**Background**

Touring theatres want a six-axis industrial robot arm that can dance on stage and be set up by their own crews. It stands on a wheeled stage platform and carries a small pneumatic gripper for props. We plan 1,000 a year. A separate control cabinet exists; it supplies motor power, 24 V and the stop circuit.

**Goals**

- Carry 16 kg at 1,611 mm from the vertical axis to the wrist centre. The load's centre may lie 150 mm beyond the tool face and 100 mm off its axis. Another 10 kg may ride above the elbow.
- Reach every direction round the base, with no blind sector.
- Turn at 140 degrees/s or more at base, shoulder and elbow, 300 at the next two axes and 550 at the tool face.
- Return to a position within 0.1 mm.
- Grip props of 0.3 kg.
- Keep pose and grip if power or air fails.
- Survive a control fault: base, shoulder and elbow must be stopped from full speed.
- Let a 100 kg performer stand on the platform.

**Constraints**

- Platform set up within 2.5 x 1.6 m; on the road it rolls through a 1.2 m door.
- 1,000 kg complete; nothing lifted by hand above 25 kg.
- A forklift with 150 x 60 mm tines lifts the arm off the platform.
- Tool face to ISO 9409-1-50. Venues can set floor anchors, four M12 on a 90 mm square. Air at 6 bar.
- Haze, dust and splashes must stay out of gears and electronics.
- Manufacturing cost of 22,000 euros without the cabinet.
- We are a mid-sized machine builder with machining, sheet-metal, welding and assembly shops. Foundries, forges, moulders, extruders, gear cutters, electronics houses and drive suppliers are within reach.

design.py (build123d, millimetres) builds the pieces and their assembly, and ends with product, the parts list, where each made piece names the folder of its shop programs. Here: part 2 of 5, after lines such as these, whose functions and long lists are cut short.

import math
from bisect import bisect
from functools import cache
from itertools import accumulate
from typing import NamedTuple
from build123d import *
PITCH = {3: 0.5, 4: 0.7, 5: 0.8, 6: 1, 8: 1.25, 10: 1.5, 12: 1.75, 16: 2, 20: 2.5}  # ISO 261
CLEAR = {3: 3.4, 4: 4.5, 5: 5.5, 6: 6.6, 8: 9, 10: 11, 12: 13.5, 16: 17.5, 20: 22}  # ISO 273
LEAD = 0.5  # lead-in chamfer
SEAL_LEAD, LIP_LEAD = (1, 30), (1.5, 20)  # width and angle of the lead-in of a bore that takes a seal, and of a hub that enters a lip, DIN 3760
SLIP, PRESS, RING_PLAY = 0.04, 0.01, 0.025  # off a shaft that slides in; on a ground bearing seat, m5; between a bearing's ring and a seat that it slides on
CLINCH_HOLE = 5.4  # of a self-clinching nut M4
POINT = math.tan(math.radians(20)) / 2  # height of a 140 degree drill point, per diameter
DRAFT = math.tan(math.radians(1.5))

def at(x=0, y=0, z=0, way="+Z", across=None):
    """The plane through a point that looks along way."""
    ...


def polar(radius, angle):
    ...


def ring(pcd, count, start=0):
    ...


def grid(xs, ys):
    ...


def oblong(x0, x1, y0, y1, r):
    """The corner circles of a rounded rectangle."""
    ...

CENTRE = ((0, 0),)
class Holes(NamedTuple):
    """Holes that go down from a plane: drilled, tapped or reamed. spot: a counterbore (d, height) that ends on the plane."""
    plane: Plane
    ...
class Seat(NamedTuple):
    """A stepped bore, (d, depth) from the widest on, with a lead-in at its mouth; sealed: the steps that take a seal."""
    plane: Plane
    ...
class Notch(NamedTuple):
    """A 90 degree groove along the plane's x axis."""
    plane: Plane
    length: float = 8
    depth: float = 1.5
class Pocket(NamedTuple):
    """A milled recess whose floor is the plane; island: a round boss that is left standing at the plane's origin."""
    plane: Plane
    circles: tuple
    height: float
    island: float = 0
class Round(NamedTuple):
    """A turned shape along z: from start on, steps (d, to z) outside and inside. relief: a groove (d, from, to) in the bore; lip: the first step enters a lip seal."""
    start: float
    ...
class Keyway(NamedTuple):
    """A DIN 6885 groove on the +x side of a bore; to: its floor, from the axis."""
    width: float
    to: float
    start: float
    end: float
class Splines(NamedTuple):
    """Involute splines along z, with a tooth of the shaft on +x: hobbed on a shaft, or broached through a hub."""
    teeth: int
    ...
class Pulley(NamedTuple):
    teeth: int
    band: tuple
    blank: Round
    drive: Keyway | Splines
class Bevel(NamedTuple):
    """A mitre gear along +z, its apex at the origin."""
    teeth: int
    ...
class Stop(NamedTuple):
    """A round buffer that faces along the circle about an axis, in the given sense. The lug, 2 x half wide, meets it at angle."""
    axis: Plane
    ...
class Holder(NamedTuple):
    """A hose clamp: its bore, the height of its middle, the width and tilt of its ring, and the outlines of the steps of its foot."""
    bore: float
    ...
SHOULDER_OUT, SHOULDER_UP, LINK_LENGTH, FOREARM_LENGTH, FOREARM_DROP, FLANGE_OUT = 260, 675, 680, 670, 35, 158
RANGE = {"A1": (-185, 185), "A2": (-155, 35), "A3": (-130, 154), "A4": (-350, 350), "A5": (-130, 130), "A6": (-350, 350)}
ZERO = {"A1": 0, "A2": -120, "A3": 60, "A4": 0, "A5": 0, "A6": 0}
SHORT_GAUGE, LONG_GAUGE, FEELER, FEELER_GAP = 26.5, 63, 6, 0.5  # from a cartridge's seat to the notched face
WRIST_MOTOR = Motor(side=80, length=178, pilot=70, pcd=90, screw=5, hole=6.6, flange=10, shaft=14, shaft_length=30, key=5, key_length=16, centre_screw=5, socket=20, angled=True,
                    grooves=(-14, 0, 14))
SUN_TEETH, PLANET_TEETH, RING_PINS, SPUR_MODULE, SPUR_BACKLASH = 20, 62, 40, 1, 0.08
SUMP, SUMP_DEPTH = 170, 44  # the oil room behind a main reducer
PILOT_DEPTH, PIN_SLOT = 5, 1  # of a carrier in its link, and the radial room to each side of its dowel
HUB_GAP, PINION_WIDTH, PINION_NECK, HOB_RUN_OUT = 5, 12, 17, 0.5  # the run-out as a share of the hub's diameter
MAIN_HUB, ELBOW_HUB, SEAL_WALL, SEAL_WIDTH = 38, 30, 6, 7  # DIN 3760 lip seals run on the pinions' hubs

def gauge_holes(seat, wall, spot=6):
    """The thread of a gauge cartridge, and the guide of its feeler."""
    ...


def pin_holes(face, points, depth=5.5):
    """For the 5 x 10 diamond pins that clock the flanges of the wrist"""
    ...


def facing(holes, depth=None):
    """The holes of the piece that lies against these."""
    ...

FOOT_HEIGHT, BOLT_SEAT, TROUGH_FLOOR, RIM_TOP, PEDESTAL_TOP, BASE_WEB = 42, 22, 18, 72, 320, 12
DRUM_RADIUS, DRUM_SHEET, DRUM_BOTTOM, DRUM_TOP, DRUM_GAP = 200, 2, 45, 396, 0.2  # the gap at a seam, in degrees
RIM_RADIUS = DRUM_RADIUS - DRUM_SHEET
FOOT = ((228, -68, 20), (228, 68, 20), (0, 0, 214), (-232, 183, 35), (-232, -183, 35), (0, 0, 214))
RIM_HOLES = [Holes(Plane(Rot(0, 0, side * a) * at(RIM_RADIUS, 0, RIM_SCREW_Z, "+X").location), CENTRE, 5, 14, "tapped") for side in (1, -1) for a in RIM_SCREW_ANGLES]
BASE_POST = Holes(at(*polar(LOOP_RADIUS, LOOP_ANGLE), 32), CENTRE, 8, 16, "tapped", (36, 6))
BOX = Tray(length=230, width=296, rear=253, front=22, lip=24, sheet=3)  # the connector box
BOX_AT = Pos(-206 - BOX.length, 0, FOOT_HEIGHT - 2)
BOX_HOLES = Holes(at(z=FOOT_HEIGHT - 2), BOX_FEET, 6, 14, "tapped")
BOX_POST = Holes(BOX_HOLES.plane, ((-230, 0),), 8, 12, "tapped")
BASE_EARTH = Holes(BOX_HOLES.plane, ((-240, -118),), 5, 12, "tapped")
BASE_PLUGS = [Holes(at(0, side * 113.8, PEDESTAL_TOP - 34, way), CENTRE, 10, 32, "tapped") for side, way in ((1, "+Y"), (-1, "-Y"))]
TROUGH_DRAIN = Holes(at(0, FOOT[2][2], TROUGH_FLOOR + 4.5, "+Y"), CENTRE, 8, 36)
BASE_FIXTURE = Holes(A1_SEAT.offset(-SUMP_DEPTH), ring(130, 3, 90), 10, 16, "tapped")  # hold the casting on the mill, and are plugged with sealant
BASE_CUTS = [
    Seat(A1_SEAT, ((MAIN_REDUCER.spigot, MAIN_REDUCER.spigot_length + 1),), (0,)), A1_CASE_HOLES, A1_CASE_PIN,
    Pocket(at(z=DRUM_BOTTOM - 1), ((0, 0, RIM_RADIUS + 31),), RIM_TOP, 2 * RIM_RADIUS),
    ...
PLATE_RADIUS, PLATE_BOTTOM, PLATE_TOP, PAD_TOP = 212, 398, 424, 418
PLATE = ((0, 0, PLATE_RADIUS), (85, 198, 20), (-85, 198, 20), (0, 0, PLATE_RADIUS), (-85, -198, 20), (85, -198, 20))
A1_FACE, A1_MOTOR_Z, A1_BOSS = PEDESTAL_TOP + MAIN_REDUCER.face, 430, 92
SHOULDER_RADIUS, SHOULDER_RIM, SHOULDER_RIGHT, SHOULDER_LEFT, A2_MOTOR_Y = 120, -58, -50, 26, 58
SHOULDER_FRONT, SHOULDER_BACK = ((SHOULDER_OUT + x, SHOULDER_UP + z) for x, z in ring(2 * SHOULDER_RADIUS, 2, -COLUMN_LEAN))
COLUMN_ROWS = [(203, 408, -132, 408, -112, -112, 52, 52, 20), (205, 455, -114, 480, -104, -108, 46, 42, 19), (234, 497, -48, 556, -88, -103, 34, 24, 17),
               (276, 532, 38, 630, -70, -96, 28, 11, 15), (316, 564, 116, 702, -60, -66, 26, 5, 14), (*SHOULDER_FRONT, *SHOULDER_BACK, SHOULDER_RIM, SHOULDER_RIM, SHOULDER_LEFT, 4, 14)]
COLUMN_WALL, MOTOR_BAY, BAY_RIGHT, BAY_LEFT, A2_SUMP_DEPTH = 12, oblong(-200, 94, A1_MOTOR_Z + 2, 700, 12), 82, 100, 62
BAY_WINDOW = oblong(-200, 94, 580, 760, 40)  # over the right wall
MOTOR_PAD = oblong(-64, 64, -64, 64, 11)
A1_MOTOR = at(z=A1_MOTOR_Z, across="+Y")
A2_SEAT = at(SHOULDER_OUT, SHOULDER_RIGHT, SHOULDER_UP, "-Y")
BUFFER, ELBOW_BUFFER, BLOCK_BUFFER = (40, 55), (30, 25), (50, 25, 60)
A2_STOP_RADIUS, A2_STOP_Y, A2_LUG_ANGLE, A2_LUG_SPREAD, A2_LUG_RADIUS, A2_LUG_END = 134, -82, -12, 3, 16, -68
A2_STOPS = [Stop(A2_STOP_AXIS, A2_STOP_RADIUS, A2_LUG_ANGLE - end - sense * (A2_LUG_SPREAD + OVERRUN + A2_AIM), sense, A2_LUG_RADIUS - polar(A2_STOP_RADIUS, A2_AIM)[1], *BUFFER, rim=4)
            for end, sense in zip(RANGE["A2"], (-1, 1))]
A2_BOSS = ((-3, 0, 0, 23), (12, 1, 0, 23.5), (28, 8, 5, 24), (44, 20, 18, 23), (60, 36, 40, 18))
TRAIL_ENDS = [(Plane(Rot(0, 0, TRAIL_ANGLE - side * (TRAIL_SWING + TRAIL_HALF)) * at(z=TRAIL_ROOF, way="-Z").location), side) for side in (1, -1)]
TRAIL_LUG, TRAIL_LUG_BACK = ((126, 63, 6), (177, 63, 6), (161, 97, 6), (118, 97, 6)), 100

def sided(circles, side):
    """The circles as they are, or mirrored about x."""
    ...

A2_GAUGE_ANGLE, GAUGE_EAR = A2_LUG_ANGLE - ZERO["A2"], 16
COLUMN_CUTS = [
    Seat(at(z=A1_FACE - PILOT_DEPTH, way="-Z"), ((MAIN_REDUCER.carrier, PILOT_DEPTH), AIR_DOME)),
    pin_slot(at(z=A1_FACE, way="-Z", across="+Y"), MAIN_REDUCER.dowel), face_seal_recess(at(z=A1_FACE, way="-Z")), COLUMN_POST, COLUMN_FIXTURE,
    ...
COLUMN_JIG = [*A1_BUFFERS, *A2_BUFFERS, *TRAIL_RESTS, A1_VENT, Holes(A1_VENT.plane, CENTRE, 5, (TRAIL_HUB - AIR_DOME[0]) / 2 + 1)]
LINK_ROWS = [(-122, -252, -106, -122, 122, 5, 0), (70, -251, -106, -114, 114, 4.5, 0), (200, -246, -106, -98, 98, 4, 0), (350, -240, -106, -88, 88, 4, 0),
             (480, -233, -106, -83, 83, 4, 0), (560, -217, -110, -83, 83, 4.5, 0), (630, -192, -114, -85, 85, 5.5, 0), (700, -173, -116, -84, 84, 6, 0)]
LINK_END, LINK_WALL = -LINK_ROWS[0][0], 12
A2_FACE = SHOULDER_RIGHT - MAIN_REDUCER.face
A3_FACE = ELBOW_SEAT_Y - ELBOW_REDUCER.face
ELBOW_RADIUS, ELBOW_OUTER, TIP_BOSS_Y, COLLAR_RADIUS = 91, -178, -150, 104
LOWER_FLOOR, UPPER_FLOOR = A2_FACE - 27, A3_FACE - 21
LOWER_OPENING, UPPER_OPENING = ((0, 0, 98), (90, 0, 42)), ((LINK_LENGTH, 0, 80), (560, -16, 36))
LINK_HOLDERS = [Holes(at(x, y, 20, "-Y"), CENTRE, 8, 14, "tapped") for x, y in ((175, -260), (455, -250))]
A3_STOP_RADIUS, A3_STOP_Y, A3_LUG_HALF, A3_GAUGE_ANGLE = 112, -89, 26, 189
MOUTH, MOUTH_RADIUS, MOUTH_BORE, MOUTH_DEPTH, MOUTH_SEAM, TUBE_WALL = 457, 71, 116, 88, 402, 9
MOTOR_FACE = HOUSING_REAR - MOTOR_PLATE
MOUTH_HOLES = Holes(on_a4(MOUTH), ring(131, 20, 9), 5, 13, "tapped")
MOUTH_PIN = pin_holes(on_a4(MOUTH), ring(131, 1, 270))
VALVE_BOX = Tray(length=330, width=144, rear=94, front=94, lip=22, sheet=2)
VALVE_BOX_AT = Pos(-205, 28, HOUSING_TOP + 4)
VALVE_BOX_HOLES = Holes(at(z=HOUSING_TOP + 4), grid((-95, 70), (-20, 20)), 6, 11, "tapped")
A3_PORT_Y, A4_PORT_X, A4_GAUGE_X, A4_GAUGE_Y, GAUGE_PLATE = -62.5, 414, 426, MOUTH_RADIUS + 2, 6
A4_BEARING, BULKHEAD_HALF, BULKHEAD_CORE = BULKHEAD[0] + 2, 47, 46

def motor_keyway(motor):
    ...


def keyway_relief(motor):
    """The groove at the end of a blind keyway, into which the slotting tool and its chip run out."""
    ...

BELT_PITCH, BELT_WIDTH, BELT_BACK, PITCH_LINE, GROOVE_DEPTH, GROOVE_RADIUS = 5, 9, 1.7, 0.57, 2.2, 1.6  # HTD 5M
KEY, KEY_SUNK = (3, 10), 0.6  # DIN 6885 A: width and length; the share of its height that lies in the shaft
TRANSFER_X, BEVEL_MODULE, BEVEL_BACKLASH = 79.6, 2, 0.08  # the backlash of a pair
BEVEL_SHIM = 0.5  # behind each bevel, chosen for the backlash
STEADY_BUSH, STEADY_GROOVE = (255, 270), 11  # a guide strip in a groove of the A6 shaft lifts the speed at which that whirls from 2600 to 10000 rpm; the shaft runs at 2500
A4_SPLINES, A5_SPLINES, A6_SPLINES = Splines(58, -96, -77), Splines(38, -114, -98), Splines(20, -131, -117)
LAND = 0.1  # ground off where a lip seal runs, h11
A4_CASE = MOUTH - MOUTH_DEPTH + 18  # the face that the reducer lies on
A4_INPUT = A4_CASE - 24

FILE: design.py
A5_BEARINGS, A6_BEARING, CROSS_BEARINGS = (596, 608), 638, (27, 50)  # where each begins along its shaft
PULLEY_BEARINGS = {"6809": (A4_BEARING, -130), "6808": (-52, -157)}  # the pulleys of A4 and A5 each run in two of their own, so no belt pulls on a shaft
A5_SEAL, A6_SEAL, CROSS_SEAL = (22, 35, SEAL_WIDTH), (12, 16, 3), (12, 22, SEAL_WIDTH)  # each fast shaft leaves the grease through a lip seal that lies against a shoulder
A5_SEAL_X, A6_SEAL_X, CROSS_SEAL_Y = 586, 634, 46


def keyway(bore, start, end):
    return Keyway(KEY[0], bore / 2 + 1.4, start, end)


def motor_pulley(reach):
    """The pulley on a wrist motor, z from the motor's flange to reach."""
    shaft = WRIST_MOTOR.shaft_length
    blank = Round(HUB_GAP, ((28, reach - 13), (42, reach - 11), (tip_diameter(24), reach)), ((WRIST_MOTOR.shaft, shaft), (CLEAR[5], reach)), keyway_relief(WRIST_MOTOR))
    return Pulley(24, (reach - 11, reach), blank, motor_keyway(WRIST_MOTOR))


def tip_diameter(teeth):
    return round(teeth * BELT_PITCH / math.pi - 2 * PITCH_LINE, 2)


PULLEY_SEATS, FLANGE_SEAT = (45 + PRESS, 40 + PRESS), 34 + SLIP
A4_PULLEY = Pulley(30, (-96, -85), Round(-96, ((tip_diameter(30), -85), (52, -83), (48, A4_BEARING), (PULLEY_SEATS[0], A4_BEARING + 7), (43, -52), (PULLEY_SEATS[1], -45)),
                                         ((A4_SPLINES.bore, -78), (34, -45))), Splines(A4_SPLINES.teeth, -96, -78, True))
A5_PULLEY = Pulley(30, (-116, -105), Round(-157, ((PULLEY_SEATS[1], -150), (43, -130), (PULLEY_SEATS[0], -123), (48, -118), (52, -116), (tip_diameter(30), -105), (FLANGE_SEAT, -100)),
                                           ((32, -116), (A5_SPLINES.bore, -100))), Splines(A5_SPLINES.teeth, -116, -100, True))
PULLEY_FLANGE = Round(-105, ((52, -101),), ((FLANGE_SEAT - SLIP, -101),))  # pressed on once the grooves are cut
# A rigid sleeve slides onto the keyed shaft of the A6 motor, and a set screw holds it
COUPLING = Round(HUB_GAP, ((26, 46),), ((WRIST_MOTOR.shaft, WRIST_MOTOR.shaft_length), (A6_SPLINES.bore, 44), (12, 46)), keyway_relief(WRIST_MOTOR))
COUPLING_CUTS = [motor_keyway(WRIST_MOTOR), Splines(A6_SPLINES.teeth, WRIST_MOTOR.shaft_length, 44, True)]
COUPLING_THREAD = Holes(at(-13, 0, 14, "-X"), CENTRE, 4, 9, "tapped")
A4_MOTOR_PULLEY, A5_MOTOR_PULLEY = (motor_pulley(p.band[1] - MOTOR_FACE) for p in (A4_PULLEY, A5_PULLEY))
CROSS_PULLEY = Pulley(32, (65, 76), Round(58, ((14.5, 63), (55, 65), (tip_diameter(32), 76)), ((10, 76),)), keyway(10, 58, 76))
TRANSFER_PULLEY = Pulley(22, (65, 76), Round(58, ((14.5, 65), (tip_diameter(22), 76), (39, 78)), ((10, 78),)), keyway(10, 58, 78))
SMALL_BEVEL = Bevel(18, 8, ((15.5, 26.5),), ((10, 26.5),), keyway(10, 11, 26.5))
LARGE_BEVEL = Bevel(26, 7.5, ((32, 48), (26, 49.5)), ((17, 27), (19, 32), (20, 49.5)), keyway(20, 35, 49.5), (24, 33, 36))  # the keyway ends short of the bearing seat
A4_SHAFT = Round(A4_SPLINES.start, (*A4_SPLINES.steps, (32, A4_INPUT), (30 - SLIP, A4_INPUT + 30)), ((24, A4_INPUT + 30),))
A5_SHAFT = Round(A5_SPLINES.start, (*A5_SPLINES.steps, (22, A5_SEAL_X - 2), (22 - LAND, A5_BEARINGS[0]), (20 + PRESS, A5_BEARINGS[1] + 12), (20 - SLIP, A6_BEARING - BEVEL_SHIM)),
                 ((14, A6_SEAL_X), (A6_SEAL[1], A6_BEARING - BEVEL_SHIM)))
A6_SHAFT = Round(A6_SPLINES.start, (*A6_SPLINES.steps, (12, STEADY_BUSH[0]), (STEADY_GROOVE, STEADY_BUSH[1]), (12, A6_SEAL_X - 2), (12 - LAND, A6_BEARING), (10 + PRESS, A6_BEARING + 5), (10 - SLIP, 656)))
CROSS_SHAFT = Round(14, ((10 - SLIP, 27), (10 + PRESS, 35), (12, 38), (12 - LAND, 50), (10 + PRESS, 58), (10 - SLIP, 75.5)))
CROSS_THREAD = Holes(at(z=CROSS_SHAFT.outside[-1][1]), CENTRE, 4, 12, "tapped")
A4_KEYS, A5_KEYS, A6_KEYS, CROSS_KEYS = (A4_INPUT + 15,), (627,), (649.5,), (20.5, 68)
A5_ECCENTRIC, A5_INPUT_KEYS = Round(32.5, ((20 - SLIP, 50), (26, 83))), (42,)  # the input shafts of the bought reducers
A6_ECCENTRIC, A6_INPUT_KEYS = Round(TRANSFER_X + 14, ((10 - SLIP, TRANSFER_X + CROSS_BEARINGS[0]), (14, 130))), (TRANSFER_X + CROSS_KEYS[0],)
BEARINGS = {"6800": (10, 19, 5), "6000": (10, 26, 8), "6004": (20, 42, 12), "6808": (40, 52, 7), "6809": (45, 58, 7), "6812": (60, 78, 10)}  # ISO 15

# ---------------------------------------------------------------- wrist
WRIST_RING, A4_OUTPUT, DRUM_SEAM, DRUM_END = 482, A4_CASE + 41, 517, 530  # along the forearm
WRIST_HOUSING = Round(A4_CASE, ((MOUTH_BORE - 2 * SLIP, MOUTH), (2 * MOUTH_RADIUS, WRIST_RING)), ((95, WRIST_RING),))
A4_CASE_HOLES = Holes(at(z=A4_CASE, way="-Z"), ring(105, 8, 22.5), 5, 16, "tapped")
WRIST_HOUSING_CUTS = [Holes(at(z=WRIST_RING), MOUTH_HOLES.points, CLEAR[5], WRIST_RING - MOUTH + 1), A4_CASE_HOLES,
                      pin_holes(at(z=WRIST_RING), MOUTH_PIN.points, WRIST_RING - MOUTH + 1)]
WRIST_HOUSING_JIG = [Holes(at(MOUTH_BORE / 2, 0, A4_GAUGE_X, "+X"), CENTRE, CLEAR[8], 12), Holes(at(0, MOUTH_BORE / 2, A4_PORT_X, "+Y"), CENTRE, 6, 12)]  # for feeler and grease
NECK_RADIUS, NECK_START, NECK_HALF, BARREL_RADIUS, NECK_BORE = 61, DRUM_END - FOREARM_LENGTH, 38, 42, 56
DRUM_HUB = 2 * (A4_GAUGE_Y - SHORT_GAUGE)  # it reaches back under the gauge
WRIST_DRUM = Round(A4_OUTPUT - 5, ((DRUM_HUB, WRIST_RING + 3), (114, WRIST_RING + 7), (2 * NECK_RADIUS - 1, DRUM_SEAM), (2 * NECK_RADIUS, DRUM_END)), ((86, A4_OUTPUT), (40, DRUM_END - 3), (70, DRUM_END)))
A4_OUTPUT_HOLES = Holes(at(z=A4_OUTPUT + 50), ring(56, 8, 22.5), CLEAR[6], 51, spot=(11, DRUM_END - A4_OUTPUT - 50))
A4_PIN, NECK_PIN = pin_holes(at(z=A4_OUTPUT), ring(72, 1, 180)), pin_holes(at(z=DRUM_END), ring(110, 1))
A4_NOTCH = Notch(Plane(Rot(0, 0, -ZERO["A4"]) * at(DRUM_HUB / 2, 0, A4_GAUGE_X, "+X", "+Z").location))
NECK_SCREWS = tuple(polar(55, a + side * b) for a in (0, 180) for side in (1, -1) for b in (20, 34, 63, 77))  # in pairs, where a tool passes the barrel
WRIST_DRUM_CUTS = [A4_OUTPUT_HOLES, Holes(at(z=DRUM_END), NECK_SCREWS, 5, 16, "tapped"), NECK_PIN, facing(A4_PIN), A4_NOTCH]
# Grease from the neck's plug runs round the sleeve and along a groove to the bevels, and leaves at the plug in the barrel
BEARING_SLEEVE = Round(NECK_START - 3, ((70 - SLIP, NECK_START + 3), (NECK_BORE - 6, -120), (NECK_BORE - SLIP, -50)), ((30, A5_SEAL_X - FOREARM_LENGTH), (A5_SEAL[1], -74), (42, -50)))
GREASE_GROOVE = Pocket(at(0, NECK_BORE / 2 - 3, 0, "+Y", "+Z"), ((-124, 0, 4.5), (-46, 0, 4.5)), 4)
# x, right y, left y, lower z, upper z, fullness, parting
NECK_ROWS = [(-132, -60, 60, -60, 60, 2, 0), (-118, -57, 57, -52, 52, 2, 0), (-100, -47, 47, -36, 36, 2.3, 0), (-80, -40, 40, -32.5, 32.5, 2.8, 0),
             (-55, -37, 37, -32, 32, 3.5, 0), (-10, -36, 36, -33.5, 33.5, 4, 0)]
# Two buffers in the fork's throat meet milled lands on the neck at 131 degrees, and stop A5 from full speed with the rated load before the castings touch at 135.5
A5_OVERRUN, A5_STOP_RADIUS, A5_STOP_Y, A5_LAND, WRIST_BUFFER = 1, 72, -24, 32, (28, 14, 6)
A5_STOPS = [Stop(at(0, A5_STOP_Y, 0, "-Y"), A5_STOP_RADIUS, sense * (180 - RANGE["A5"][1] - A5_OVERRUN), sense, A5_LAND, *WRIST_BUFFER) for sense in (1, -1)]
A5_BUFFERS = [stop.hole._replace(spot=(stop.d + 1, 6)) for stop in A5_STOPS]
A5_LANDS = [Pocket(at(-A5_STOP_RADIUS, A5_STOP_Y, side * A5_LAND, way), oblong(-17, 17, -17, 17, 6.5), 5) for side, way in ((1, "+Z"), (-1, "-Z"))]
A5_PAD = oblong(-A5_STOP_RADIUS - 13, -A5_STOP_RADIUS + 13, A5_STOP_Y - 11.5, A5_STOP_Y + 13, 8)
NECK_SCOOP = ((0, 0, BARREL_RADIUS + 3), (-66, 0, 26))  # the faces for the fork's cheeks run out into the flare of the neck
NECK_HOLES = Holes(at(NECK_START + 12, way="+X"), NECK_SCREWS, CLEAR[5], 13, spot=(12.5, 40))
A5_CARRIER_HOLES = Holes(at(0, -NECK_HALF, 0, "-Y"), ring(68, 8, 22.5)[:3] + ring(68, 8, 22.5)[5:], 5, 12, "tapped")
TRUNNION_HOLES = Holes(at(0, NECK_HALF, 0, "+Y"), ring(51, 6, 30), 4, 8, "tapped")
NECK_PLUG = Holes(Plane(Pos(-118, 0, 47) * Rot(0, 35, 0)), CENTRE, 10, 12, "tapped", (18, 8))
NECK_DRAIN = Holes(at(BARREL_RADIUS - 4, way="+X"), CENTRE, 10, 13, "tapped", (18, 5))
A5_PIN = pin_holes(A5_CARRIER_HOLES.plane, ring(69, 1, 90))
# The bore of the sleeve runs on past the tips of the large bevel, wherever the core has stood
NECK_CUTS = [Seat(at(NECK_START, way="-X"), ((70, 3), (NECK_BORE, 117))), facing(NECK_PIN._replace(plane=at(NECK_START, way="+X"))),
             *[Pocket(holes.plane, NECK_SCOOP, 9) for holes in (A5_CARRIER_HOLES, TRUNNION_HOLES)], NECK_HOLES, NECK_DRAIN,
             Seat(A5_CARRIER_HOLES.plane, ((58, 20),)), A5_CARRIER_HOLES, A5_PIN, Seat(TRUNNION_HOLES.plane, ((42, 16),)), TRUNNION_HOLES, NECK_PLUG, Holes(NECK_PLUG.plane, CENTRE, 5, 27), *A5_LANDS]
CHEEK, CHEEK_RADIUS, A5_CASE_Y, BELT_FLOOR, COVER_SEAT, NOSE_END, NOSE_RADIUS = 40, 61, -74, 54, 80, 112, 44
EGG = ((0, 0, CHEEK_RADIUS), (66, 0, 45))
BELT_ROOM = ((0, 0, 49), (TRANSFER_X - 2, 0, 28))
# The right cheek takes in the flange of the A5 reducer. The throat's edges and the root of the nose are rounded.
CAP_SEAT, A5_FLANGE_D, THROAT_EDGE, NOSE_ROOT = -84, 112, 8, 80
THROAT_X, THROAT_ANGLE = 55, 45  # where the two flanks of the throat meet, and their slope
A5_CASE_HOLES = Holes(at(0, A5_CASE_Y, 0, "-Y"), ring(104, 16, 11.25), 4, 12, "tapped")
# The belt cover is screwed from outside, where a driver reaches
COVER_HOLES = Holes(at(0, COVER_SEAT, 0, "+Y"), (polar(55, 145), polar(55, 215), polar(55, 78), polar(55, 282), (78, 34), (78, -34)), 3, 10, "tapped")
TRANSFER_HOLES = Holes(at(TRANSFER_X, BELT_FLOOR, 0, "+Y"), (polar(26, 135), polar(26, 180), polar(26, 225)), 4, 10, "tapped")
# A roller as large as the small pulley tensions the wrist belt; its eccentric post is drawn in the middle of its throw
ROLLER, ROLLER_CENTRE, ROLLER_OFFSET, ROLLER_POST = 35, (44, 17.2), 1.5, 24
ROLLER_AT = at(0, BELT_FLOOR, 0, "+Y").location * Pos(*ROLLER_CENTRE) * Rot(0, 0, 90) * Pos(0, -ROLLER_OFFSET)
ROLLER_HOLE = Holes(Plane(ROLLER_AT), CENTRE, 6, BELT_FLOOR - CHEEK + 2, "tapped")
NOSE_HOLES = Holes(at(NOSE_END, way="+X"), ring(80, 12, 15), 4, 11, "tapped")
TRUNNION_SEAT, TRUNNION_RIM, TRUNNION_END = 60 + PRESS, 65, 62
# The A5 gauge hangs in a boss under the right cheek; its feeler finds a notch in the rim of the reducer's carrier
A5_CARRIER, A5_GAUGE_Y, A5_GAUGE_LEAN = 80, -53, 20
A5_GAUGE_AT = Plane(Rot(0, -A5_GAUGE_LEAN, 0) * at(0, A5_GAUGE_Y, -A5_CARRIER / 2 - SHORT_GAUGE, "-Z").location)
A5_GAUGE = gauge_holes(A5_GAUGE_AT, 19, 4)
A5_NOTCH = Notch(Plane(at(way="-Y").location.inverse() * Rot(0, ZERO["A5"], 0) * A5_GAUGE_AT.offset(-SHORT_GAUGE).location * Rot(0, 0, 90)), 4)
FORK_PORTS = [Holes(at(101, 0, side * (NOSE_RADIUS - 4), way), CENTRE, 6, 21, "tapped", (12, 5)) for side, way in ((1, "+Z"), (-1, "-Z"))]  # grease in and out, for the A6 bevels and reducer
FORK_SPARES = Holes(A5_GAUGE_AT.offset(-6), grid((26, 40), (0,)), 4, 6, "tapped", (10, 8))  # spare fixing points
FORK_CUTS = [Seat(at(0, CAP_SEAT, 0, "-Y"), ((A5_FLANGE_D + 1, A5_CASE_Y - CAP_SEAT),)), Seat(A5_CASE_HOLES.plane, ((95, -A5_CASE_Y - CHEEK + 0.5),)), A5_CASE_HOLES,
             Pocket(at(0, BELT_FLOOR, 0, "+Y"), BELT_ROOM, COVER_SEAT - BELT_FLOOR), Seat(at(0, BELT_FLOOR, 0, "+Y"), ((78, 10.5), (72, BELT_FLOOR - CHEEK + 0.5))),
             Seat(TRANSFER_HOLES.plane, ((40, BELT_FLOOR - 8),)), TRANSFER_HOLES, COVER_HOLES,
             Seat(NOSE_HOLES.plane, ((63, 5), (42, NOSE_END - TRANSFER_X - 4))), NOSE_HOLES, *A5_GAUGE, FORK_SPARES, *FORK_PORTS, *A5_BUFFERS]
CARTRIDGE_BORE = ((26, 35), (CROSS_SEAL[1], CROSS_SEAL_Y), (18, 49), (22, 50), (26, 58))
TRUNNION = Round(27, ((42 - SLIP, NECK_HALF), (TRUNNION_SEAT, BELT_FLOOR), (TRUNNION_RIM, TRUNNION_END)), (*CARTRIDGE_BORE[:-1], (26, TRUNNION_END)))
TRUNNION_CUTS = [Holes(at(z=56), TRUNNION_HOLES.points, CLEAR[4], 19, spot=(8, TRUNNION_END - 56))]
TRANSFER_SLEEVE = Round(27, ((40 - SLIP, BELT_FLOOR), (64, 58)), CARTRIDGE_BORE)
TRANSFER_TAB = ((0, 0, 23), *((x, y, 4.5) for x, y in TRANSFER_HOLES.points))
TRANSFER_CUTS = [Holes(at(z=58), TRANSFER_HOLES.points, CLEAR[4], 5)]
GASKET, GASKET_SEATED, COVER, COVER_WALL, COVER_EDGE = 1, 0.8, 12, 5, 11
COVER_CUTS = [Holes(at(z=5.5), COVER_HOLES.points, CLEAR[3], 7, spot=(6.5, 7))]
# The right cheek's cap is the twin of the belt cover outside. It is centred on the back of the A5 reducer and screwed to it, a hair clear of the fork
A5_FLANGE, A5_BACK, CAP_GAP, CAP_ROOM = 6, 87, 0.4, ((0, 0, 36),)
CAP_PILOT = A5_BACK + CAP_SEAT - CAP_GAP
CAP_HOLES = Holes(at(z=7), ring(86, 4, 45), CLEAR[4], 8, spot=(8, 6))
CAP_HOLDER = Holes(at(70, 8, COVER), CENTRE, 8, COVER + 3, "tapped")
A5_CAP_CUTS = [Seat(at(way="-Z"), ((95, CAP_PILOT),)), CAP_HOLES, CAP_HOLDER]
A6_FLANGE, A6_BODY_END, A6_OUTPUT = NOSE_END + 6, 136, 145
NOSE_CAP = Round(A6_FLANGE, ((2 * NOSE_RADIUS, A6_FLANGE + 6), (72, A6_BODY_END + SEAL_WIDTH)), ((63, A6_BODY_END), (65, A6_BODY_END + SEAL_WIDTH)))
INDEX_LINE = (7, 0.4)
NOSE_CAP_CUTS = [Holes(at(z=A6_FLANGE + 6), NOSE_HOLES.points, CLEAR[4], 7), Notch(at(0, NOSE_CAP.outside[1][0] / 2, A6_OUTPUT - 5, "+Y", "+Z"), *INDEX_LINE)]
# ISO 9409-1-50: seven M6 and a 6 H7 pin hole on 50, a 31.5 H7 bore, a 63 h8 spigot
FLANGE_BACK = A6_OUTPUT - FLANGE_OUT
TOOL_FLANGE = Round(FLANGE_BACK - 3, ((25 - SLIP, FLANGE_BACK), (63, 0)), ((12, -6), (31.5, 0)))
FLANGE_PIN, *FLANGE_THREADS = ring(50, 8, 90)
A6_OUTPUT_HOLES = Holes(at(z=-5), ring(42, 8, 22.5), CLEAR[4], 9, spot=(7.5, 5))
A6_PIN = pin_holes(at(z=FLANGE_BACK), ring(35, 1, 90), 6.5)
FLANGE_BACK_PIN = facing(A6_PIN, 4.5)
TOOL_FLANGE_CUTS = [Holes(at(), tuple(FLANGE_THREADS), 6, 15, "tapped"), Holes(at(), (FLANGE_PIN,), 6, 7, "reamed"), A6_OUTPUT_HOLES, FLANGE_BACK_PIN,
                    Notch(Plane(Rot(0, 0, -ZERO["A6"]) * at(0, TOOL_FLANGE.outside[1][0] / 2, FLANGE_BACK + 3, "+Y", "+Z").location), *INDEX_LINE)]

# ---------------------------------------------------------------- tool
BRACKET_X, BRACKET_WIDTH, BRACKET_Z = (94, 142), 50, (30, -106)
TOOL_X = sum(BRACKET_X) / 2
STEM_FLANGE, STEM_KEY = 14, (6, 32)
STEM = Round(-5, ((31.5 - SLIP, 0), (63, STEM_FLANGE), (28, BRACKET_X[0]), (20 - SLIP, BRACKET_X[1] - 4.5)))
STEM_CAP = Round(BRACKET_X[1] - 4, ((25.5, BRACKET_X[1]),), ((CLEAR[6], BRACKET_X[1]),))
STEM_THREAD = Holes(at(z=BRACKET_X[1] - 4.5), CENTRE, 6, 16, "tapped")
STEM_HOLES = Holes(at(z=8), tuple(FLANGE_THREADS), CLEAR[6], 9, spot=(10.5, STEM_FLANGE - 8))
STEM_CUTS = [STEM_HOLES, Holes(at(z=STEM_FLANGE), (FLANGE_PIN,), 6, STEM_FLANGE + 1, "reamed")]
GRIPPER_THICK, GRIPPER_WIDTH, GRIPPER_Z, RAIL_WIDTH, RAIL, JAW = 28, 40, (-68, -132), 56, 6, 5
JAW_Y, JAW_STROKE = 15, 5
GRIPPER_SCREWS = grid((-8, 8), (-9, 9))
GRIPPER_SCREW_Z = -87
# Four screws draw the gripper against the right wall of its pocket; the holes in the left wall stay empty
GRIPPER_HOLES = [Holes(at(TOOL_X, side * (BRACKET_WIDTH / 2 - 2), GRIPPER_SCREW_Z, way), GRIPPER_SCREWS, CLEAR[4], 4, spot=(8, 2)) for side, way in ((-1, "-Y"), (1, "+Y"))]
GRIPPER_THREADS = Holes(at(TOOL_X, -GRIPPER_WIDTH / 2, GRIPPER_SCREW_Z, "-Y"), GRIPPER_SCREWS, 4, 8, "tapped")
BRACKET_SCREWS = [Holes(at(x, 0, -40, way), CENTRE, 8, 12, "tapped") for x, way in zip(BRACKET_X, ("-X", "+X"))]  # spare fixing points
BRACKET_KEYWAY = Keyway(STEM_KEY[0], 12.8, *BRACKET_X)
BRACKET_CUTS = [Seat(at(BRACKET_X[1], way="+X"), ((26, 4), (20, 49))), Seat(at(TOOL_X, -BRACKET_WIDTH / 2, -42, "-Y"), ((31, BRACKET_WIDTH + 1),)),
                Pocket(at(TOOL_X, 0, GRIPPER_Z[0], "-Z"), oblong(-14.2, 14.2, -20.3, GRIPPER_WIDTH / 2, 5.5), GRIPPER_Z[0] - BRACKET_Z[1]), *GRIPPER_HOLES, *BRACKET_SCREWS]
FINGER_TOP = GRIPPER_Z[1] - RAIL - JAW
FINGER_Y, FINGER_HEEL, FINGER_LENGTH, FINGER_THICK = (5, 22, 40), 18, 58, 20
FINGER_HOLES = Holes(at(0, JAW_Y, -12, "-Z"), grid((-5, 5), (0,)), CLEAR[3], 13, spot=(6.5, FINGER_HEEL - 12))
JAW_THREADS = Holes(at(0, JAW_Y, 0, "-Z"), FINGER_HOLES.points, 3, JAW, "tapped")
GRIPPER_PORTS = Holes(at(TOOL_X + GRIPPER_THICK / 2, 0, 0, "+X"), ((0, -113), (0, -126)), 5, 5, "tapped")
FINGER_CUTS = [Pocket(at(0, FINGER_Y[1], 0, "-Y"), oblong(-FINGER_THICK, FINGER_THICK, -FINGER_LENGTH - 4, -FINGER_HEEL, 7), FINGER_Y[1] - FINGER_Y[0]), FINGER_HOLES,
               Holes(at(0, FINGER_Y[2], -38, "+Y"), CENTRE, 6, 19)]

# ---------------------------------------------------------------- fittings of the two boxes
LOOP_HOLDER, MAIN_HOLDER, LINK_HOLDER, TOOL_HOLDER = Holder(33.5, 72), Holder(35, 34, 30, 15), Holder(35, 52, 30, 10), Holder(21, 17)
SUPPLY_HOLDER = Holder(28.5, 28, foot=(oblong(-19, 19, -50, 13, 3), oblong(-15, 15, -36, 12, 3)))
CABLE_CLIP, WRIST_CLIP = Holder(21, 26), Holder(20, 26)
TUBE_CLIP_X, TUBE_CLIP_WIDTH, TUBE_CLIP_BORE = 70, 6, 9
TUBE_EYE = Pos(TUBE_CLIP_X, 0, -20.5) * Rot(0, 0, 90)
EARTH_COLLAR = 2.5
BOARD_SIZE, BOARD_THICK, STANDOFF = (180, 100), 1.6, 11
BOARD_HOLES = grid((-85, 0, 85), (-45, 45))
BOX_WALL = at(0, 0, 0, "-X", "-Y")  # the outside of a tray's rear wall
BOARD_Z = 182
# A cast cover on a gasket seals the board against the rear wall; the board's sockets pass through it with O-rings
BOARD_ROOM = oblong(-BOARD_SIZE[0] / 2 - 3, BOARD_SIZE[0] / 2 + 3, -BOARD_SIZE[1] / 2 - 3, BOARD_SIZE[1] / 2 + 3, 5)
BOARD_RIM = tuple((x, y, r + 14) for x, y, r in BOARD_ROOM)
BOARD_COVER, BOARD_COVER_WALL, BOARD_COVER_FLANGE = 28, 4, 7
BOARD_COVER_AT = at(BOX.sheet + GASKET_SEATED, 0, BOARD_Z, "+X")
BOARD_COVER_SCREWS = (*grid((-102, 102), (-30, 30)), *grid((-72, 0, 72), (-62, 62)))
BOARD_COVER_HOLES = Holes(BOX_WALL, tuple((x, y + BOARD_Z) for x, y in BOARD_COVER_SCREWS), CLEAR[4], 5)
SOCKETS = (*grid([26 * (k - 2.5) for k in range(6)], (-36,)), (-68, 32))  # six resolvers and the data lead
SOCKET_SHOULDER = GASKET_SEATED + BOARD_COVER - BOARD_COVER_WALL - STANDOFF - BOARD_THICK
# M12 to IEC 61076-2-101, each in a barrel M16x1.5: the female thread lies inside the barrel, the male one stands free in front of it, and a plug goes on 9
SOCKET_BARREL, SOCKET_DEPTH, SOCKET_MOUTH = 16, 9, SOCKET_SHOULDER + BOARD_COVER_WALL + 6
DATA_MOUTH = SOCKET_MOUTH + SOCKET_DEPTH + 2
BOARD_COVER_CUTS = [Holes(at(way="-Z"), BOARD_COVER_SCREWS, 4, BOARD_COVER_FLANGE + 2, "tapped"), Holes(at(z=BOARD_COVER), SOCKETS, SOCKET_BARREL + 0.5, BOARD_COVER_WALL + 1)]
POWER_INLET, DATA_INLET, AIR_INLET, IO_INLET = (0, 75), (-105, 88), (105, 60), (-105, 50)
POWER_CUTOUT = oblong(POWER_INLET[0] - 43, POWER_INLET[0] + 43, POWER_INLET[1] - 18, POWER_INLET[1] + 18, 3)
POWER_HOLES = Holes(BOX_WALL, grid((POWER_INLET[0] - 51.5, POWER_INLET[0] + 51.5), (POWER_INLET[1] - 16, POWER_INLET[1] + 16)), CLINCH_HOLE, 5)  # size 16B, 103 x 32
POWER_EARTH = at(POWER_INLET[0] + 37, POWER_INLET[1], -22, "-Z")  # the screw of the inlet's earth contact, which makes first and breaks last
EARTH_BAR_HOLES, EARTH_BAR_WAYS = Holes(at(70, -110, BOX.sheet), grid((0,), (-26, 26)), CLINCH_HOLE, 4), range(-16, 17, 8)
SPACER_HOLES = Holes(BOX_WALL, tuple((x, y + BOARD_Z) for x, y in BOARD_HOLES), 3, 5, "tapped")
BOARD_AT = at(BOX.sheet + STANDOFF, 0, BOARD_Z, "+X")
LIP_SCREW_Z, HOSE_Y, HOSE_Z = 15, 12, 56
ELBOW_BEND, ELBOW_ANGLE, ELBOW_TURN = 34, 110, -35
ELBOW_MOUTH = Pos(ELBOW_BEND, 0, 6) * Rot(0, ELBOW_ANGLE, 0) * Pos(-ELBOW_BEND, 0, 0)
VALVE_X, HOOD_GAP, HOOD_SKIRT, HOOD_PLAY = 175, 3, 5, 0.5
VALVE_HOLES = Holes(at(VALVE_X, 30, VALVE_BOX.sheet), grid((-20, 20), (14,)), CLINCH_HOLE, 4)
VALVE_PORTS = {"air": (at(-47, -6, 52, "-X"), 14), "coil": (at(-72, -6, 26, "-X"), 10), "open": (at(47, -6, 54, "+X"), 9), "shut": (at(47, -6, 42, "+X"), 9)}


def lip_holes(tray):
    return [Holes(at(0, side * tray.width / 2, LIP_SCREW_Z, way), grid((28, tray.length - 50), (0,)), CLINCH_HOLE, 5) for side, way in ((1, "+Y"), (-1, "-Y"))]


def circle_at(point, d):
    return ((*point, d / 2),)


# Openings in a tray's floor (x, y), in its rear wall (-y, z) and in its front wall (y, z)
BOX_OPENINGS = ([circle_at((x - BOX_AT.position.X, y), CLEAR[holes.d]) for holes in (BOX_HOLES, BOX_POST, BASE_EARTH) for x, y in holes.points],
                [POWER_CUTOUT, circle_at(DATA_INLET, 25.4), circle_at(AIR_INLET, 16.4), circle_at(IO_INLET, 16.4), *(circle_at(point, CLEAR[4]) for point in BOARD_COVER_HOLES.points)], [])
VALVE_BOX_OPENINGS = ([circle_at((x - VALVE_BOX_AT.position.X, y - VALVE_BOX_AT.position.Y), CLEAR[6]) for x, y in VALVE_BOX_HOLES.points],
                      [circle_at((-HOSE_Y, HOSE_Z), 32.4)], [circle_at((HOSE_Y, HOSE_Z), 25.4)])
BOX_CUTS, VALVE_BOX_CUTS = [*lip_holes(BOX), POWER_HOLES, EARTH_BAR_HOLES, SPACER_HOLES], [*lip_holes(VALVE_BOX), VALVE_HOLES]

BOX_HOOD_LENGTH, BOX_HOOD_NOTCH = 298, (-BOX_AT.position.X, DRUM_RADIUS + 1.5)
DATA_NETS = ("+24V", "GND", "TX_P", "TX_N", "RX_P", "RX_N")


def resolver_nets(axis):
    """The four pairs of a resolver cable: carrier, sine, cosine and winding sensor."""
    return *(f"{axis}_{pair}_{pole}" for pair in ("EXC", "SIN", "COS") for pole in "PN"), f"{axis}_TEMP", "GND"


# ================================================================ shapes that many pieces share
def outline(circles, grow=0.0):
    """The face inside a band that is drawn round circles (x, y, r), taken counter-clockwise."""
    circles = [(Vector(x, y), r + grow) for x, y, r in circles]
    if len(circles) == 1:
        return Face(Wire.make_circle(circles[0][1], Plane(circles[0][0])))
    pairs = list(zip(circles, circles[1:] + circles[:1]))
    normals = [math.degrees(math.atan2((b - a).Y, (b - a).X) - math.acos((p - q) / (b - a).length)) for (a, p), (b, q) in pairs]
    edges = []
    for ((a, p), (b, q)), before, after in zip(pairs, normals[-1:] + normals, normals):
        turn = (after - before) % 360 - 360 * (p < 0)
        edges.append(Edge.make_three_point_arc(*(a + Vector(polar(p, before + turn * t)) for t in (0, 0.5, 1))))
        edges.append(Edge.make_line(a + Vector(polar(p, after)), b + Vector(polar(q, after))))
    return Face(Wire(edges))


def prism(circles, plane, height, grow=0.0):
    return Solid.extrude(plane * outline(circles, grow), plane.z_dir * height)


def drafted(circles, plane, height, edge=0.0, grow=0.0):
    """A boss that rises from a plane with a pattern's draft, its top edge rounded."""
    boss = Solid.make_loft([outline(circles, grow).outer_wire(), Pos(0, 0, height) * outline(circles, grow - DRAFT * height).outer_wire()], True)
    return plane * (boss.fillet(edge, boss.edges().group_by(Axis.Z)[-1]) if edge else boss)


def revolved(points, plane=Plane.XY, radius=0.0):
    """The solid of a section (r, z) about the plane's normal; radius rounds its corners off the axis."""
    face = Face(Wire.make_polygon([(r, 0, z) for r, z in points]))
    if radius:
        face = face.fillet_2d(radius, [v for v in face.vertices() if v.X > 0])
    return plane * Solid.revolve(face, 360, Axis.Z)


def tube(d, start, end, bore=0.0, plane=Plane.XY):
    return revolved([(bore / 2, start), (d / 2, start), (d / 2, end), (bore / 2, end)], plane)


def lead_length(width, angle):
    return width / math.tan(math.radians(angle))


def contour(start, steps, sense, ends=(True, True), lip=False):
    """The points (r, z) along steps, with a lead-in on each edge. sense: 1 outside, -1 in a bore."""
    points, sizes = [], [d for d, _ in steps]
    for k, (d, end) in enumerate(steps):
        drilled = sense < 0 and d <= CLEAR[8]
        first = not drilled and (ends[0] if k == 0 else sense * (d - sizes[k - 1]) > 2.5 * LEAD)
        last = not drilled and (ends[1] if k == len(steps) - 1 else sense * (d - sizes[k + 1]) > 2.5 * LEAD)
        points += [(d / 2 - sense * LEAD, start), (d / 2, start + LEAD)] if first else [(d / 2, start)]
        wide, long = (LIP_LEAD[0], round(lead_length(*LIP_LEAD), 1)) if lip and k == 0 else (LEAD, LEAD)
        points += [(d / 2, end - long), (d / 2 - sense * wide, end)] if last else [(d / 2, end)]
        start = end
    return points


def contours(shape):
    """The outer and the inner contour of a turned shape; a bore that ends short is blind."""
    return contour(shape.start, shape.outside, 1, lip=shape.lip), contour(shape.start, shape.inside, -1, (True, bool(shape.inside) and shape.inside[-1][1] == shape.outside[-1][1]))


def turned(shape):
    outer, inner = contours(shape)
    if not inner or inner[-1][1] < outer[-1][1]:
        inner = [*inner, (0, inner[-1][1] if inner else shape.start), (0, outer[-1][1])]
    body = revolved(outer + inner[::-1])
    return body - tube(*shape.relief) if shape.relief else body


def pilot_hole(holes):
    """The drill that goes before a tap or reamer, and its depth."""
    if holes.kind == "tapped":
        return round(holes.d - PITCH[holes.d] + 0.01, 1), holes.depth + 2 * PITCH[holes.d]
    return (holes.d - 0.2, holes.depth + 1) if holes.kind == "reamed" else (holes.d, holes.depth)


def cutters(cut):
    """The solids that a feature takes away."""
    if isinstance(cut, Pocket):
        recess = prism(cut.circles, cut.plane, cut.height)
        return [recess - tube(cut.island, -1, cut.height + 1, plane=cut.plane) if cut.island else recess]
    if isinstance(cut, Seat):
        points, top = [(0, 0.2)], 0
        for k, (d, depth) in enumerate(cut.steps):
            wide, angle = cut.lead(k)
            mouth = (d / 2 + wide + 0.2 / lead_length(1, angle), 0.2) if k == 0 else (d / 2 + wide, -top)
            points += [mouth] * (wide > 0) + [(d / 2, -top - lead_length(wide, angle)), (d / 2, -depth)]
            top = depth
        return [revolved([*points, (0, -top)], cut.plane)]
    if isinstance(cut, Notch):
        ends = tuple((side * cut.length / 2, 0, cut.depth) for side in (-1, 1))
        return [cut.plane * Solid.make_loft([Pos(0, 0, z) * outline(ends, z).outer_wire() for z in (0.05 - cut.depth, 0.5)], True)]
    if isinstance(cut, Keyway):
        return [Solid.make_box(cut.to, cut.width, cut.end - cut.start, Plane((0, -cut.width / 2, cut.start)))]
    if isinstance(cut, Splines):
        teeth = Solid.extrude(Pos(0, 0, cut.start) * spline_outline(cut), (0, 0, cut.end - cut.start))
        return [teeth if cut.hub else tube(cut.tip + 2, cut.start, cut.end) - teeth]
    drill, depth = pilot_hole(cut)
    points = [(0, cut.spot[1]), (cut.spot[0] / 2, cut.spot[1]), (cut.spot[0] / 2, 0)] if cut.spot else [(0, 0)]
    points += [(cut.d / 2, 0), (cut.d / 2, -cut.depth)] + [(drill / 2, -cut.depth), (drill / 2, -depth)] * (drill < cut.d) + [(0, -depth - POINT * drill)]
    return [place * revolved(points) for place in cut.places()]


def machine(*cuts):
    """Takes the features out of the part that is being built."""
    if cuts:
        add([solid for cut in cuts for solid in cutters(cut)], mode=Mode.SUBTRACT)


def key_outline(width, length):
    return tuple((side * (length - width) / 2, 0, width / 2) for side in (-1, 1))


def key_seat(shaft, z, size=KEY):
    """The slot for a key on the +x side of a shaft."""
    d = round(next(d for d, end in shaft.outside if end > z))
    return Pocket(at(d / 2 - KEY_SUNK * size[0], 0, z, "+X", "+Z"), key_outline(*size), size[0])


def involute(pitch_radius, radius):
    """How far a 20 degree flank has turned at radius since the pitch circle, in radians."""
    angles = [math.acos(min(pitch_radius * math.cos(math.radians(20)) / r, 1)) for r in (radius, pitch_radius)]
    return math.tan(angles[0]) - angles[0] - math.tan(angles[1]) + angles[1]


@cache
def spur_outline(teeth, module=SPUR_MODULE, backlash=SPUR_BACKLASH, addendum=1.0):
    """A spur gear's section, with a tooth on +x."""
    pitch = teeth * module / 2
    root, tip = pitch - 1.25 * module, pitch + addendum * module
    foot = max(root, pitch * math.cos(math.radians(20)))
    flank = [(r, math.degrees((math.pi * module / 4 - backlash / 2) / pitch - involute(pitch, r))) for r in (foot, pitch, tip)]
    edges = []
    for a in (360 * k / teeth for k in range(teeth)):
        edges += [Edge.make_three_point_arc(*(polar(r, a + side * half) for r, half in flank)) for side in (-1, 1)]
        edges += [Edge.make_line(polar(root, a + side * flank[0][1]), polar(foot, a + side * flank[0][1])) for side in (-1, 1) if foot > root]
        edges += [Edge.make_line(polar(tip, a - flank[2][1]), polar(tip, a + flank[2][1])), Edge.make_line(polar(root, a + flank[0][1]), polar(root, a + 360 / teeth - flank[0][1]))]
    return Face(Wire(edges))


def spline_outline(size):
    """The section of a splined shaft, or of the room for it in a hub."""
    return spur_outline(size.teeth, size.module, *((0, 1.25) if size.hub else (size.backlash,)))


def section(x, y0, y1, z0, z1, n, mid, slope):
    """A casting's outline across x: y0 to y1 wide at the parting mid, z0 to z1 high. n: 2 an ellipse, 6 nearly square."""
    y, half, edges = (y0 + y1) / 2, (y1 - y0) / 2, []
    for high in (z1 - mid, z0 - mid):
        lean = min(slope * abs(high), 0.6 * half)
        turns = [k * math.pi / 400 for k in range(401)]
        rise = [abs(math.sin(t)) ** (2 / n) if 0 < k < 400 else 0 for k, t in enumerate(turns)]
        fine = [Vector(x, y + (half - lean * r) * math.copysign(abs(math.cos(t)) ** (2 / n), math.cos(t)), mid + high * r) for t, r in zip(turns, rise)]
        run = [0, *accumulate((b - a).length for a, b in zip(fine, fine[1:]))]
        spots = [(bisect(run, s := run[-1] * k / 12) - 1, s) for k in range(1, 12)]
        points = [fine[0], *(fine[i] + (fine[i + 1] - fine[i]) * ((s - run[i]) / (run[i + 1] - run[i])) for i, s in spots), fine[-1]]
        ways = [Vector(0, -lean, way * high).normalized() * (run[-1] / 12) for way in (1, -1)]
        edges.append(Edge.make_spline(points, ways, parameters=list(range(13)), scale=False))
    return Wire(edges)


def even(rows):
    """Rows at even steps, on curves that pass through the given ones and never overshoot them."""
    steps = [math.hypot(b[0] - a[0], max(abs(v - u) for u, v in zip(a[1:5], b[1:5]))) for a, b in zip(rows, rows[1:])]
    rates = [[(v - u) / h for u, v in zip(a, b)] for a, b, h in zip(rows, rows[1:], steps)]
    slopes = [rates[0], *([2 * p * q / (p + q) if p * q > 0 else 0 for p, q in zip(a, b)] for a, b in zip(rates, rates[1:])), rates[-1]]
    out, count = [], min(max(round(sum(steps) / 25), 12), 40)
    for i in range(count):
        s, k = i * sum(steps) / (count - 1), 0
        while k < len(steps) - 1 and s > steps[k]:
            s, k = s - steps[k], k + 1
        t, h = s / steps[k], steps[k]
        out.append([(1 + 2 * t) * (1 - t) ** 2 * a + t * (1 - t) ** 2 * h * p + t * t * (3 - 2 * t) * b + t * t * (t - 1) * h * q
                    for a, b, p, q in zip(rows[k], rows[k + 1], slopes[k], slopes[k + 1])])
    return out


def lofted(rows, wall=0.0, barrel=0.0):
    """A smooth body through rows, or with wall the room inside it. barrel: the radius about y that closes its start."""
    rows = [(x, y0 + wall, y1 - wall, z0 + wall, z1 - wall, n, mid) for x, y0, y1, z0, z1, n, mid in rows]
    if barrel:
        x, y0, y1, z0, z1, n, mid = rows[0]
        rows[:1] = [(x + barrel * (1 - math.sqrt(1 - f * f)), y0, y1, z0 * f, z1 * f, n, mid) for f in (0.12, 0.2, 0.3, 0.4, 0.5, 0.6, 0.7, 0.8, 0.87, 0.93, 0.97, 0.99, 1)]
    return Solid.make_loft([section(*row, 2 * DRAFT) for row in even(rows)])


# ================================================================ castings
def disc(radius):
    return ((0, 0, radius),)


@cache
def base_skin():
    with BuildPart() as base:
        add(drafted(FOOT, at(), FOOT_HEIGHT, 7))
        add(revolved([(0, 30), (RIM_RADIUS + 4.5, 30), (RIM_RADIUS + 3.5, RIM_TOP), (0, RIM_TOP)]))
        add(revolved([(0, TROUGH_FLOOR), (185, TROUGH_FLOOR), (187, RIM_TOP + 20), (0, RIM_TOP + 20)], radius=8), mode=Mode.SUBTRACT)  # the cable trough
        add(revolved([(0, 10), (130, 10), (130, TROUGH_FLOOR), (119, TROUGH_FLOOR + 10), (113, PEDESTAL_TOP), (0, PEDESTAL_TOP)]))
        add(drafted(disc(16), BASE_POST.plane.offset(-20), 23, 2))
    return base.part


@cache
def base_rooms():
    """The hollow of the pedestal, and the oil room above its web"""
    roof = PEDESTAL_TOP - SUMP_DEPTH - BASE_WEB
    return [revolved([(0, -20), (109, -20), (102, roof), (0, roof)], radius=10),
            revolved([(0, PEDESTAL_TOP - SUMP_DEPTH), (SUMP / 2, PEDESTAL_TOP - SUMP_DEPTH), (SUMP / 2 + 3, PEDESTAL_TOP + 20), (0, PEDESTAL_TOP + 20)], radius=5)]


def make_base_frame():
    with BuildPart() as base:
        add(base_skin())
        add(base_rooms(), mode=Mode.SUBTRACT)
        machine(*BASE_CUTS, *RIM_HOLES, *BASE_PLUGS, TROUGH_DRAIN, BASE_FIXTURE)
    return base.part


def leg_section(row, wall=0.0):
    """A section of the column's leg, with draft from the parting at y = 0; with wall, of the room in it."""
    front_x, front_z, back_x, back_z, front_right, back_right, left, right_corner, left_corner = row
    across = Vector(front_x - back_x, 0, front_z - back_z)
    half = across.length / 2 - wall
    ys = ((1, front_right + wall), (1, 0), (1, left - wall), (-1, left - wall), (-1, 0), (-1, back_right + wall))
    face = Face(Wire.make_polygon([(side * (half - DRAFT * abs(y)), y) for side, y in ys]))
    for side, radius in ((-1, right_corner), (1, left_corner)):
        face = face.fillet_2d(max(radius - wall, 4), [corner for corner in face.vertices() if side * corner.Y > 1])
    return Plane(((front_x + back_x) / 2, 0, (front_z + back_z) / 2), x_dir=across, z_dir=across.cross(Vector(0, 1, 0))) * face


def column_leg(wall=0.0):
    return Solid.make_loft([leg_section(row, wall).outer_wire() for row in even(COLUMN_ROWS)])


def buffer_boss(stop):
    return stop.seat * Solid.make_loft([Wire.make_circle(r, at(-inward, -stop.sense * back, -aside, "+Y", "-Z")) for back, inward, aside, r in A2_BOSS])


@cache
def column_skin():
    right, left = at(SHOULDER_OUT, 0, SHOULDER_UP, "-Y"), at(SHOULDER_OUT, 0, SHOULDER_UP, "+Y")
    rim = leg_section(COLUMN_ROWS[-1]).split(Plane(right.origin, z_dir=(SHOULDER_FRONT[0] - SHOULDER_OUT, 0, SHOULDER_FRONT[1] - SHOULDER_UP)))
    with BuildPart() as column:
        add(prism(PLATE, at(z=PLATE_BOTTOM - 1), PLATE_TOP - PLATE_BOTTOM + 2))
        with BuildSketch(Plane.YZ):  # the plate thins to both sides
            Polygon((0, PLATE_BOTTOM), (230, PLATE_BOTTOM + 4), (230, PLATE_TOP - 4), (0, PLATE_TOP), (-230, PLATE_TOP - 4), (-230, PLATE_BOTTOM + 4), align=None)
        extrude(amount=250, both=True, mode=Mode.INTERSECT)
        add(tube(2 * A1_BOSS, A1_FACE - PILOT_DEPTH, A1_MOTOR_Z + 6))
        add(column_leg())
        revolve(rim, Axis(right.origin, right.z_dir), 180)
        add(drafted(MOTOR_PAD, left, A2_MOTOR_Y))
        add([buffer_boss(stop) for stop in A2_STOPS])
        ear = [(*polar(radius, A2_GAUGE_ANGLE), GAUGE_EAR) for radius in (SHOULDER_RADIUS - GAUGE_EAR, A2_STOP_RADIUS)]
        add(drafted(ear, right, -A2_LUG_END - 6, 3))
        for end, side in TRAIL_ENDS:
            add(prism(sided(TRAIL_LUG, side), end.offset(-6), BLOCK_BUFFER[1] + 9))
    return column.part


def motor_bay():
    with BuildPart() as bay:
        add(drafted(MOTOR_BAY, at(way="-Y"), BAY_RIGHT))
        add(drafted(BAY_WINDOW, at(way="-Y"), BAY_RIGHT + 30))
        add([drafted(part, at(way="-Y"), BAY_LEFT).mirror(Plane.XZ) for part in (MOTOR_BAY, BAY_WINDOW)])
    return bay.part


@cache
def column_rooms():
    """The bay of the A1 motor with the hollow of the leg, and the oil room of A2"""
    with BuildPart() as bay:
        add(column_leg(COLUMN_WALL))
        add(revolved([(0, -100), (SHOULDER_RADIUS - 6, -100), (SHOULDER_RADIUS - 6, -20), (SHOULDER_RADIUS + 4, -10), (SHOULDER_RADIUS + 4, 100), (0, 100)], A2_SEAT), mode=Mode.SUBTRACT)
        split(bisect_by=at(A1_BOSS - 22, way="+X"))
        split(bisect_by=at(z=A1_MOTOR_Z + 8))
        add(motor_bay())
        add(revolved([(33, -28), (51, -28), (52, 12), (32, 12)], A1_MOTOR, 4))  # thins the boss round the seal
    return [bay.part, revolved([(0, -A2_SUMP_DEPTH), (SUMP / 2, -A2_SUMP_DEPTH), (SUMP / 2 + 3, 50), (0, 50)], A2_SEAT, 5)]


def make_rotating_column():
    with BuildPart() as column:
        add(column_skin())
        add(column_rooms(), mode=Mode.SUBTRACT)
        machine(*COLUMN_CUTS, *COLUMN_JIG)
    return column.part


@cache
def link_skin():
    with BuildPart() as link:
        add(lofted(LINK_ROWS, barrel=LINK_END))
        add(tube(2 * COLLAR_RADIUS, 0, 45, plane=at(0, A2_FACE + PILOT_DEPTH, 0, "-Y")))
        add(revolved([(0, 0), (ELBOW_RADIUS, 0), (ELBOW_RADIUS, A3_FACE + PILOT_DEPTH - ELBOW_OUTER), (0, A3_FACE + PILOT_DEPTH - ELBOW_OUTER)], at(LINK_LENGTH, ELBOW_OUTER, 0, "+Y"), 3))
        fillet(link.edges(Select.NEW), 4)
        for way in ("+Z", "-Z"):
            side = 1 if way == "+Z" else -1
            for pad in LINK_HOLDERS:
                add(drafted(oblong(-20, 20, -16, 16, 5), at(pad.plane.origin.X, pad.plane.origin.Y + 14, 0, way), 34, 3))
            add(drafted(oblong(-6, 4, -10, 10, 3.5), at(LINK_LENGTH + ELBOW_RADIUS, TIP_BOSS_Y, 0, way), 11, 2))
            add(drafted([(0, y, ELBOW_BUFFER[0] / 2) for y in (-side * 30, 0)], at(LINK_LENGTH - A3_STOP_RADIUS, A3_STOP_Y, 0, way), A3_LUG_HALF, 1))
        add(prism([(*polar(A2_STOP_RADIUS, A2_LUG_ANGLE + side * A2_LUG_SPREAD), A2_LUG_RADIUS) for side in (-1, 1)], at(0, A2_LUG_END + 2, 0, "-Y"), 90))
    return link.part


@cache
def link_rooms():
    with BuildPart() as room:
        add(lofted([(20, *LINK_ROWS[1][1:]), *LINK_ROWS[2:-1]], LINK_WALL))
        for opening, floor in ((LOWER_OPENING, LOWER_FLOOR), (UPPER_OPENING, UPPER_FLOOR)):
            add(prism(opening, at(0, floor, 0, "+Y"), 30, grow=6), mode=Mode.SUBTRACT)
        add(drafted(LOWER_OPENING, at(0, -275, 0, "+Y"), LOWER_FLOOR + 275, 8, grow=1))
        add(drafted(UPPER_OPENING, at(0, -250, 0, "+Y"), UPPER_FLOOR + 250, 8, grow=2))
    return [room.part]
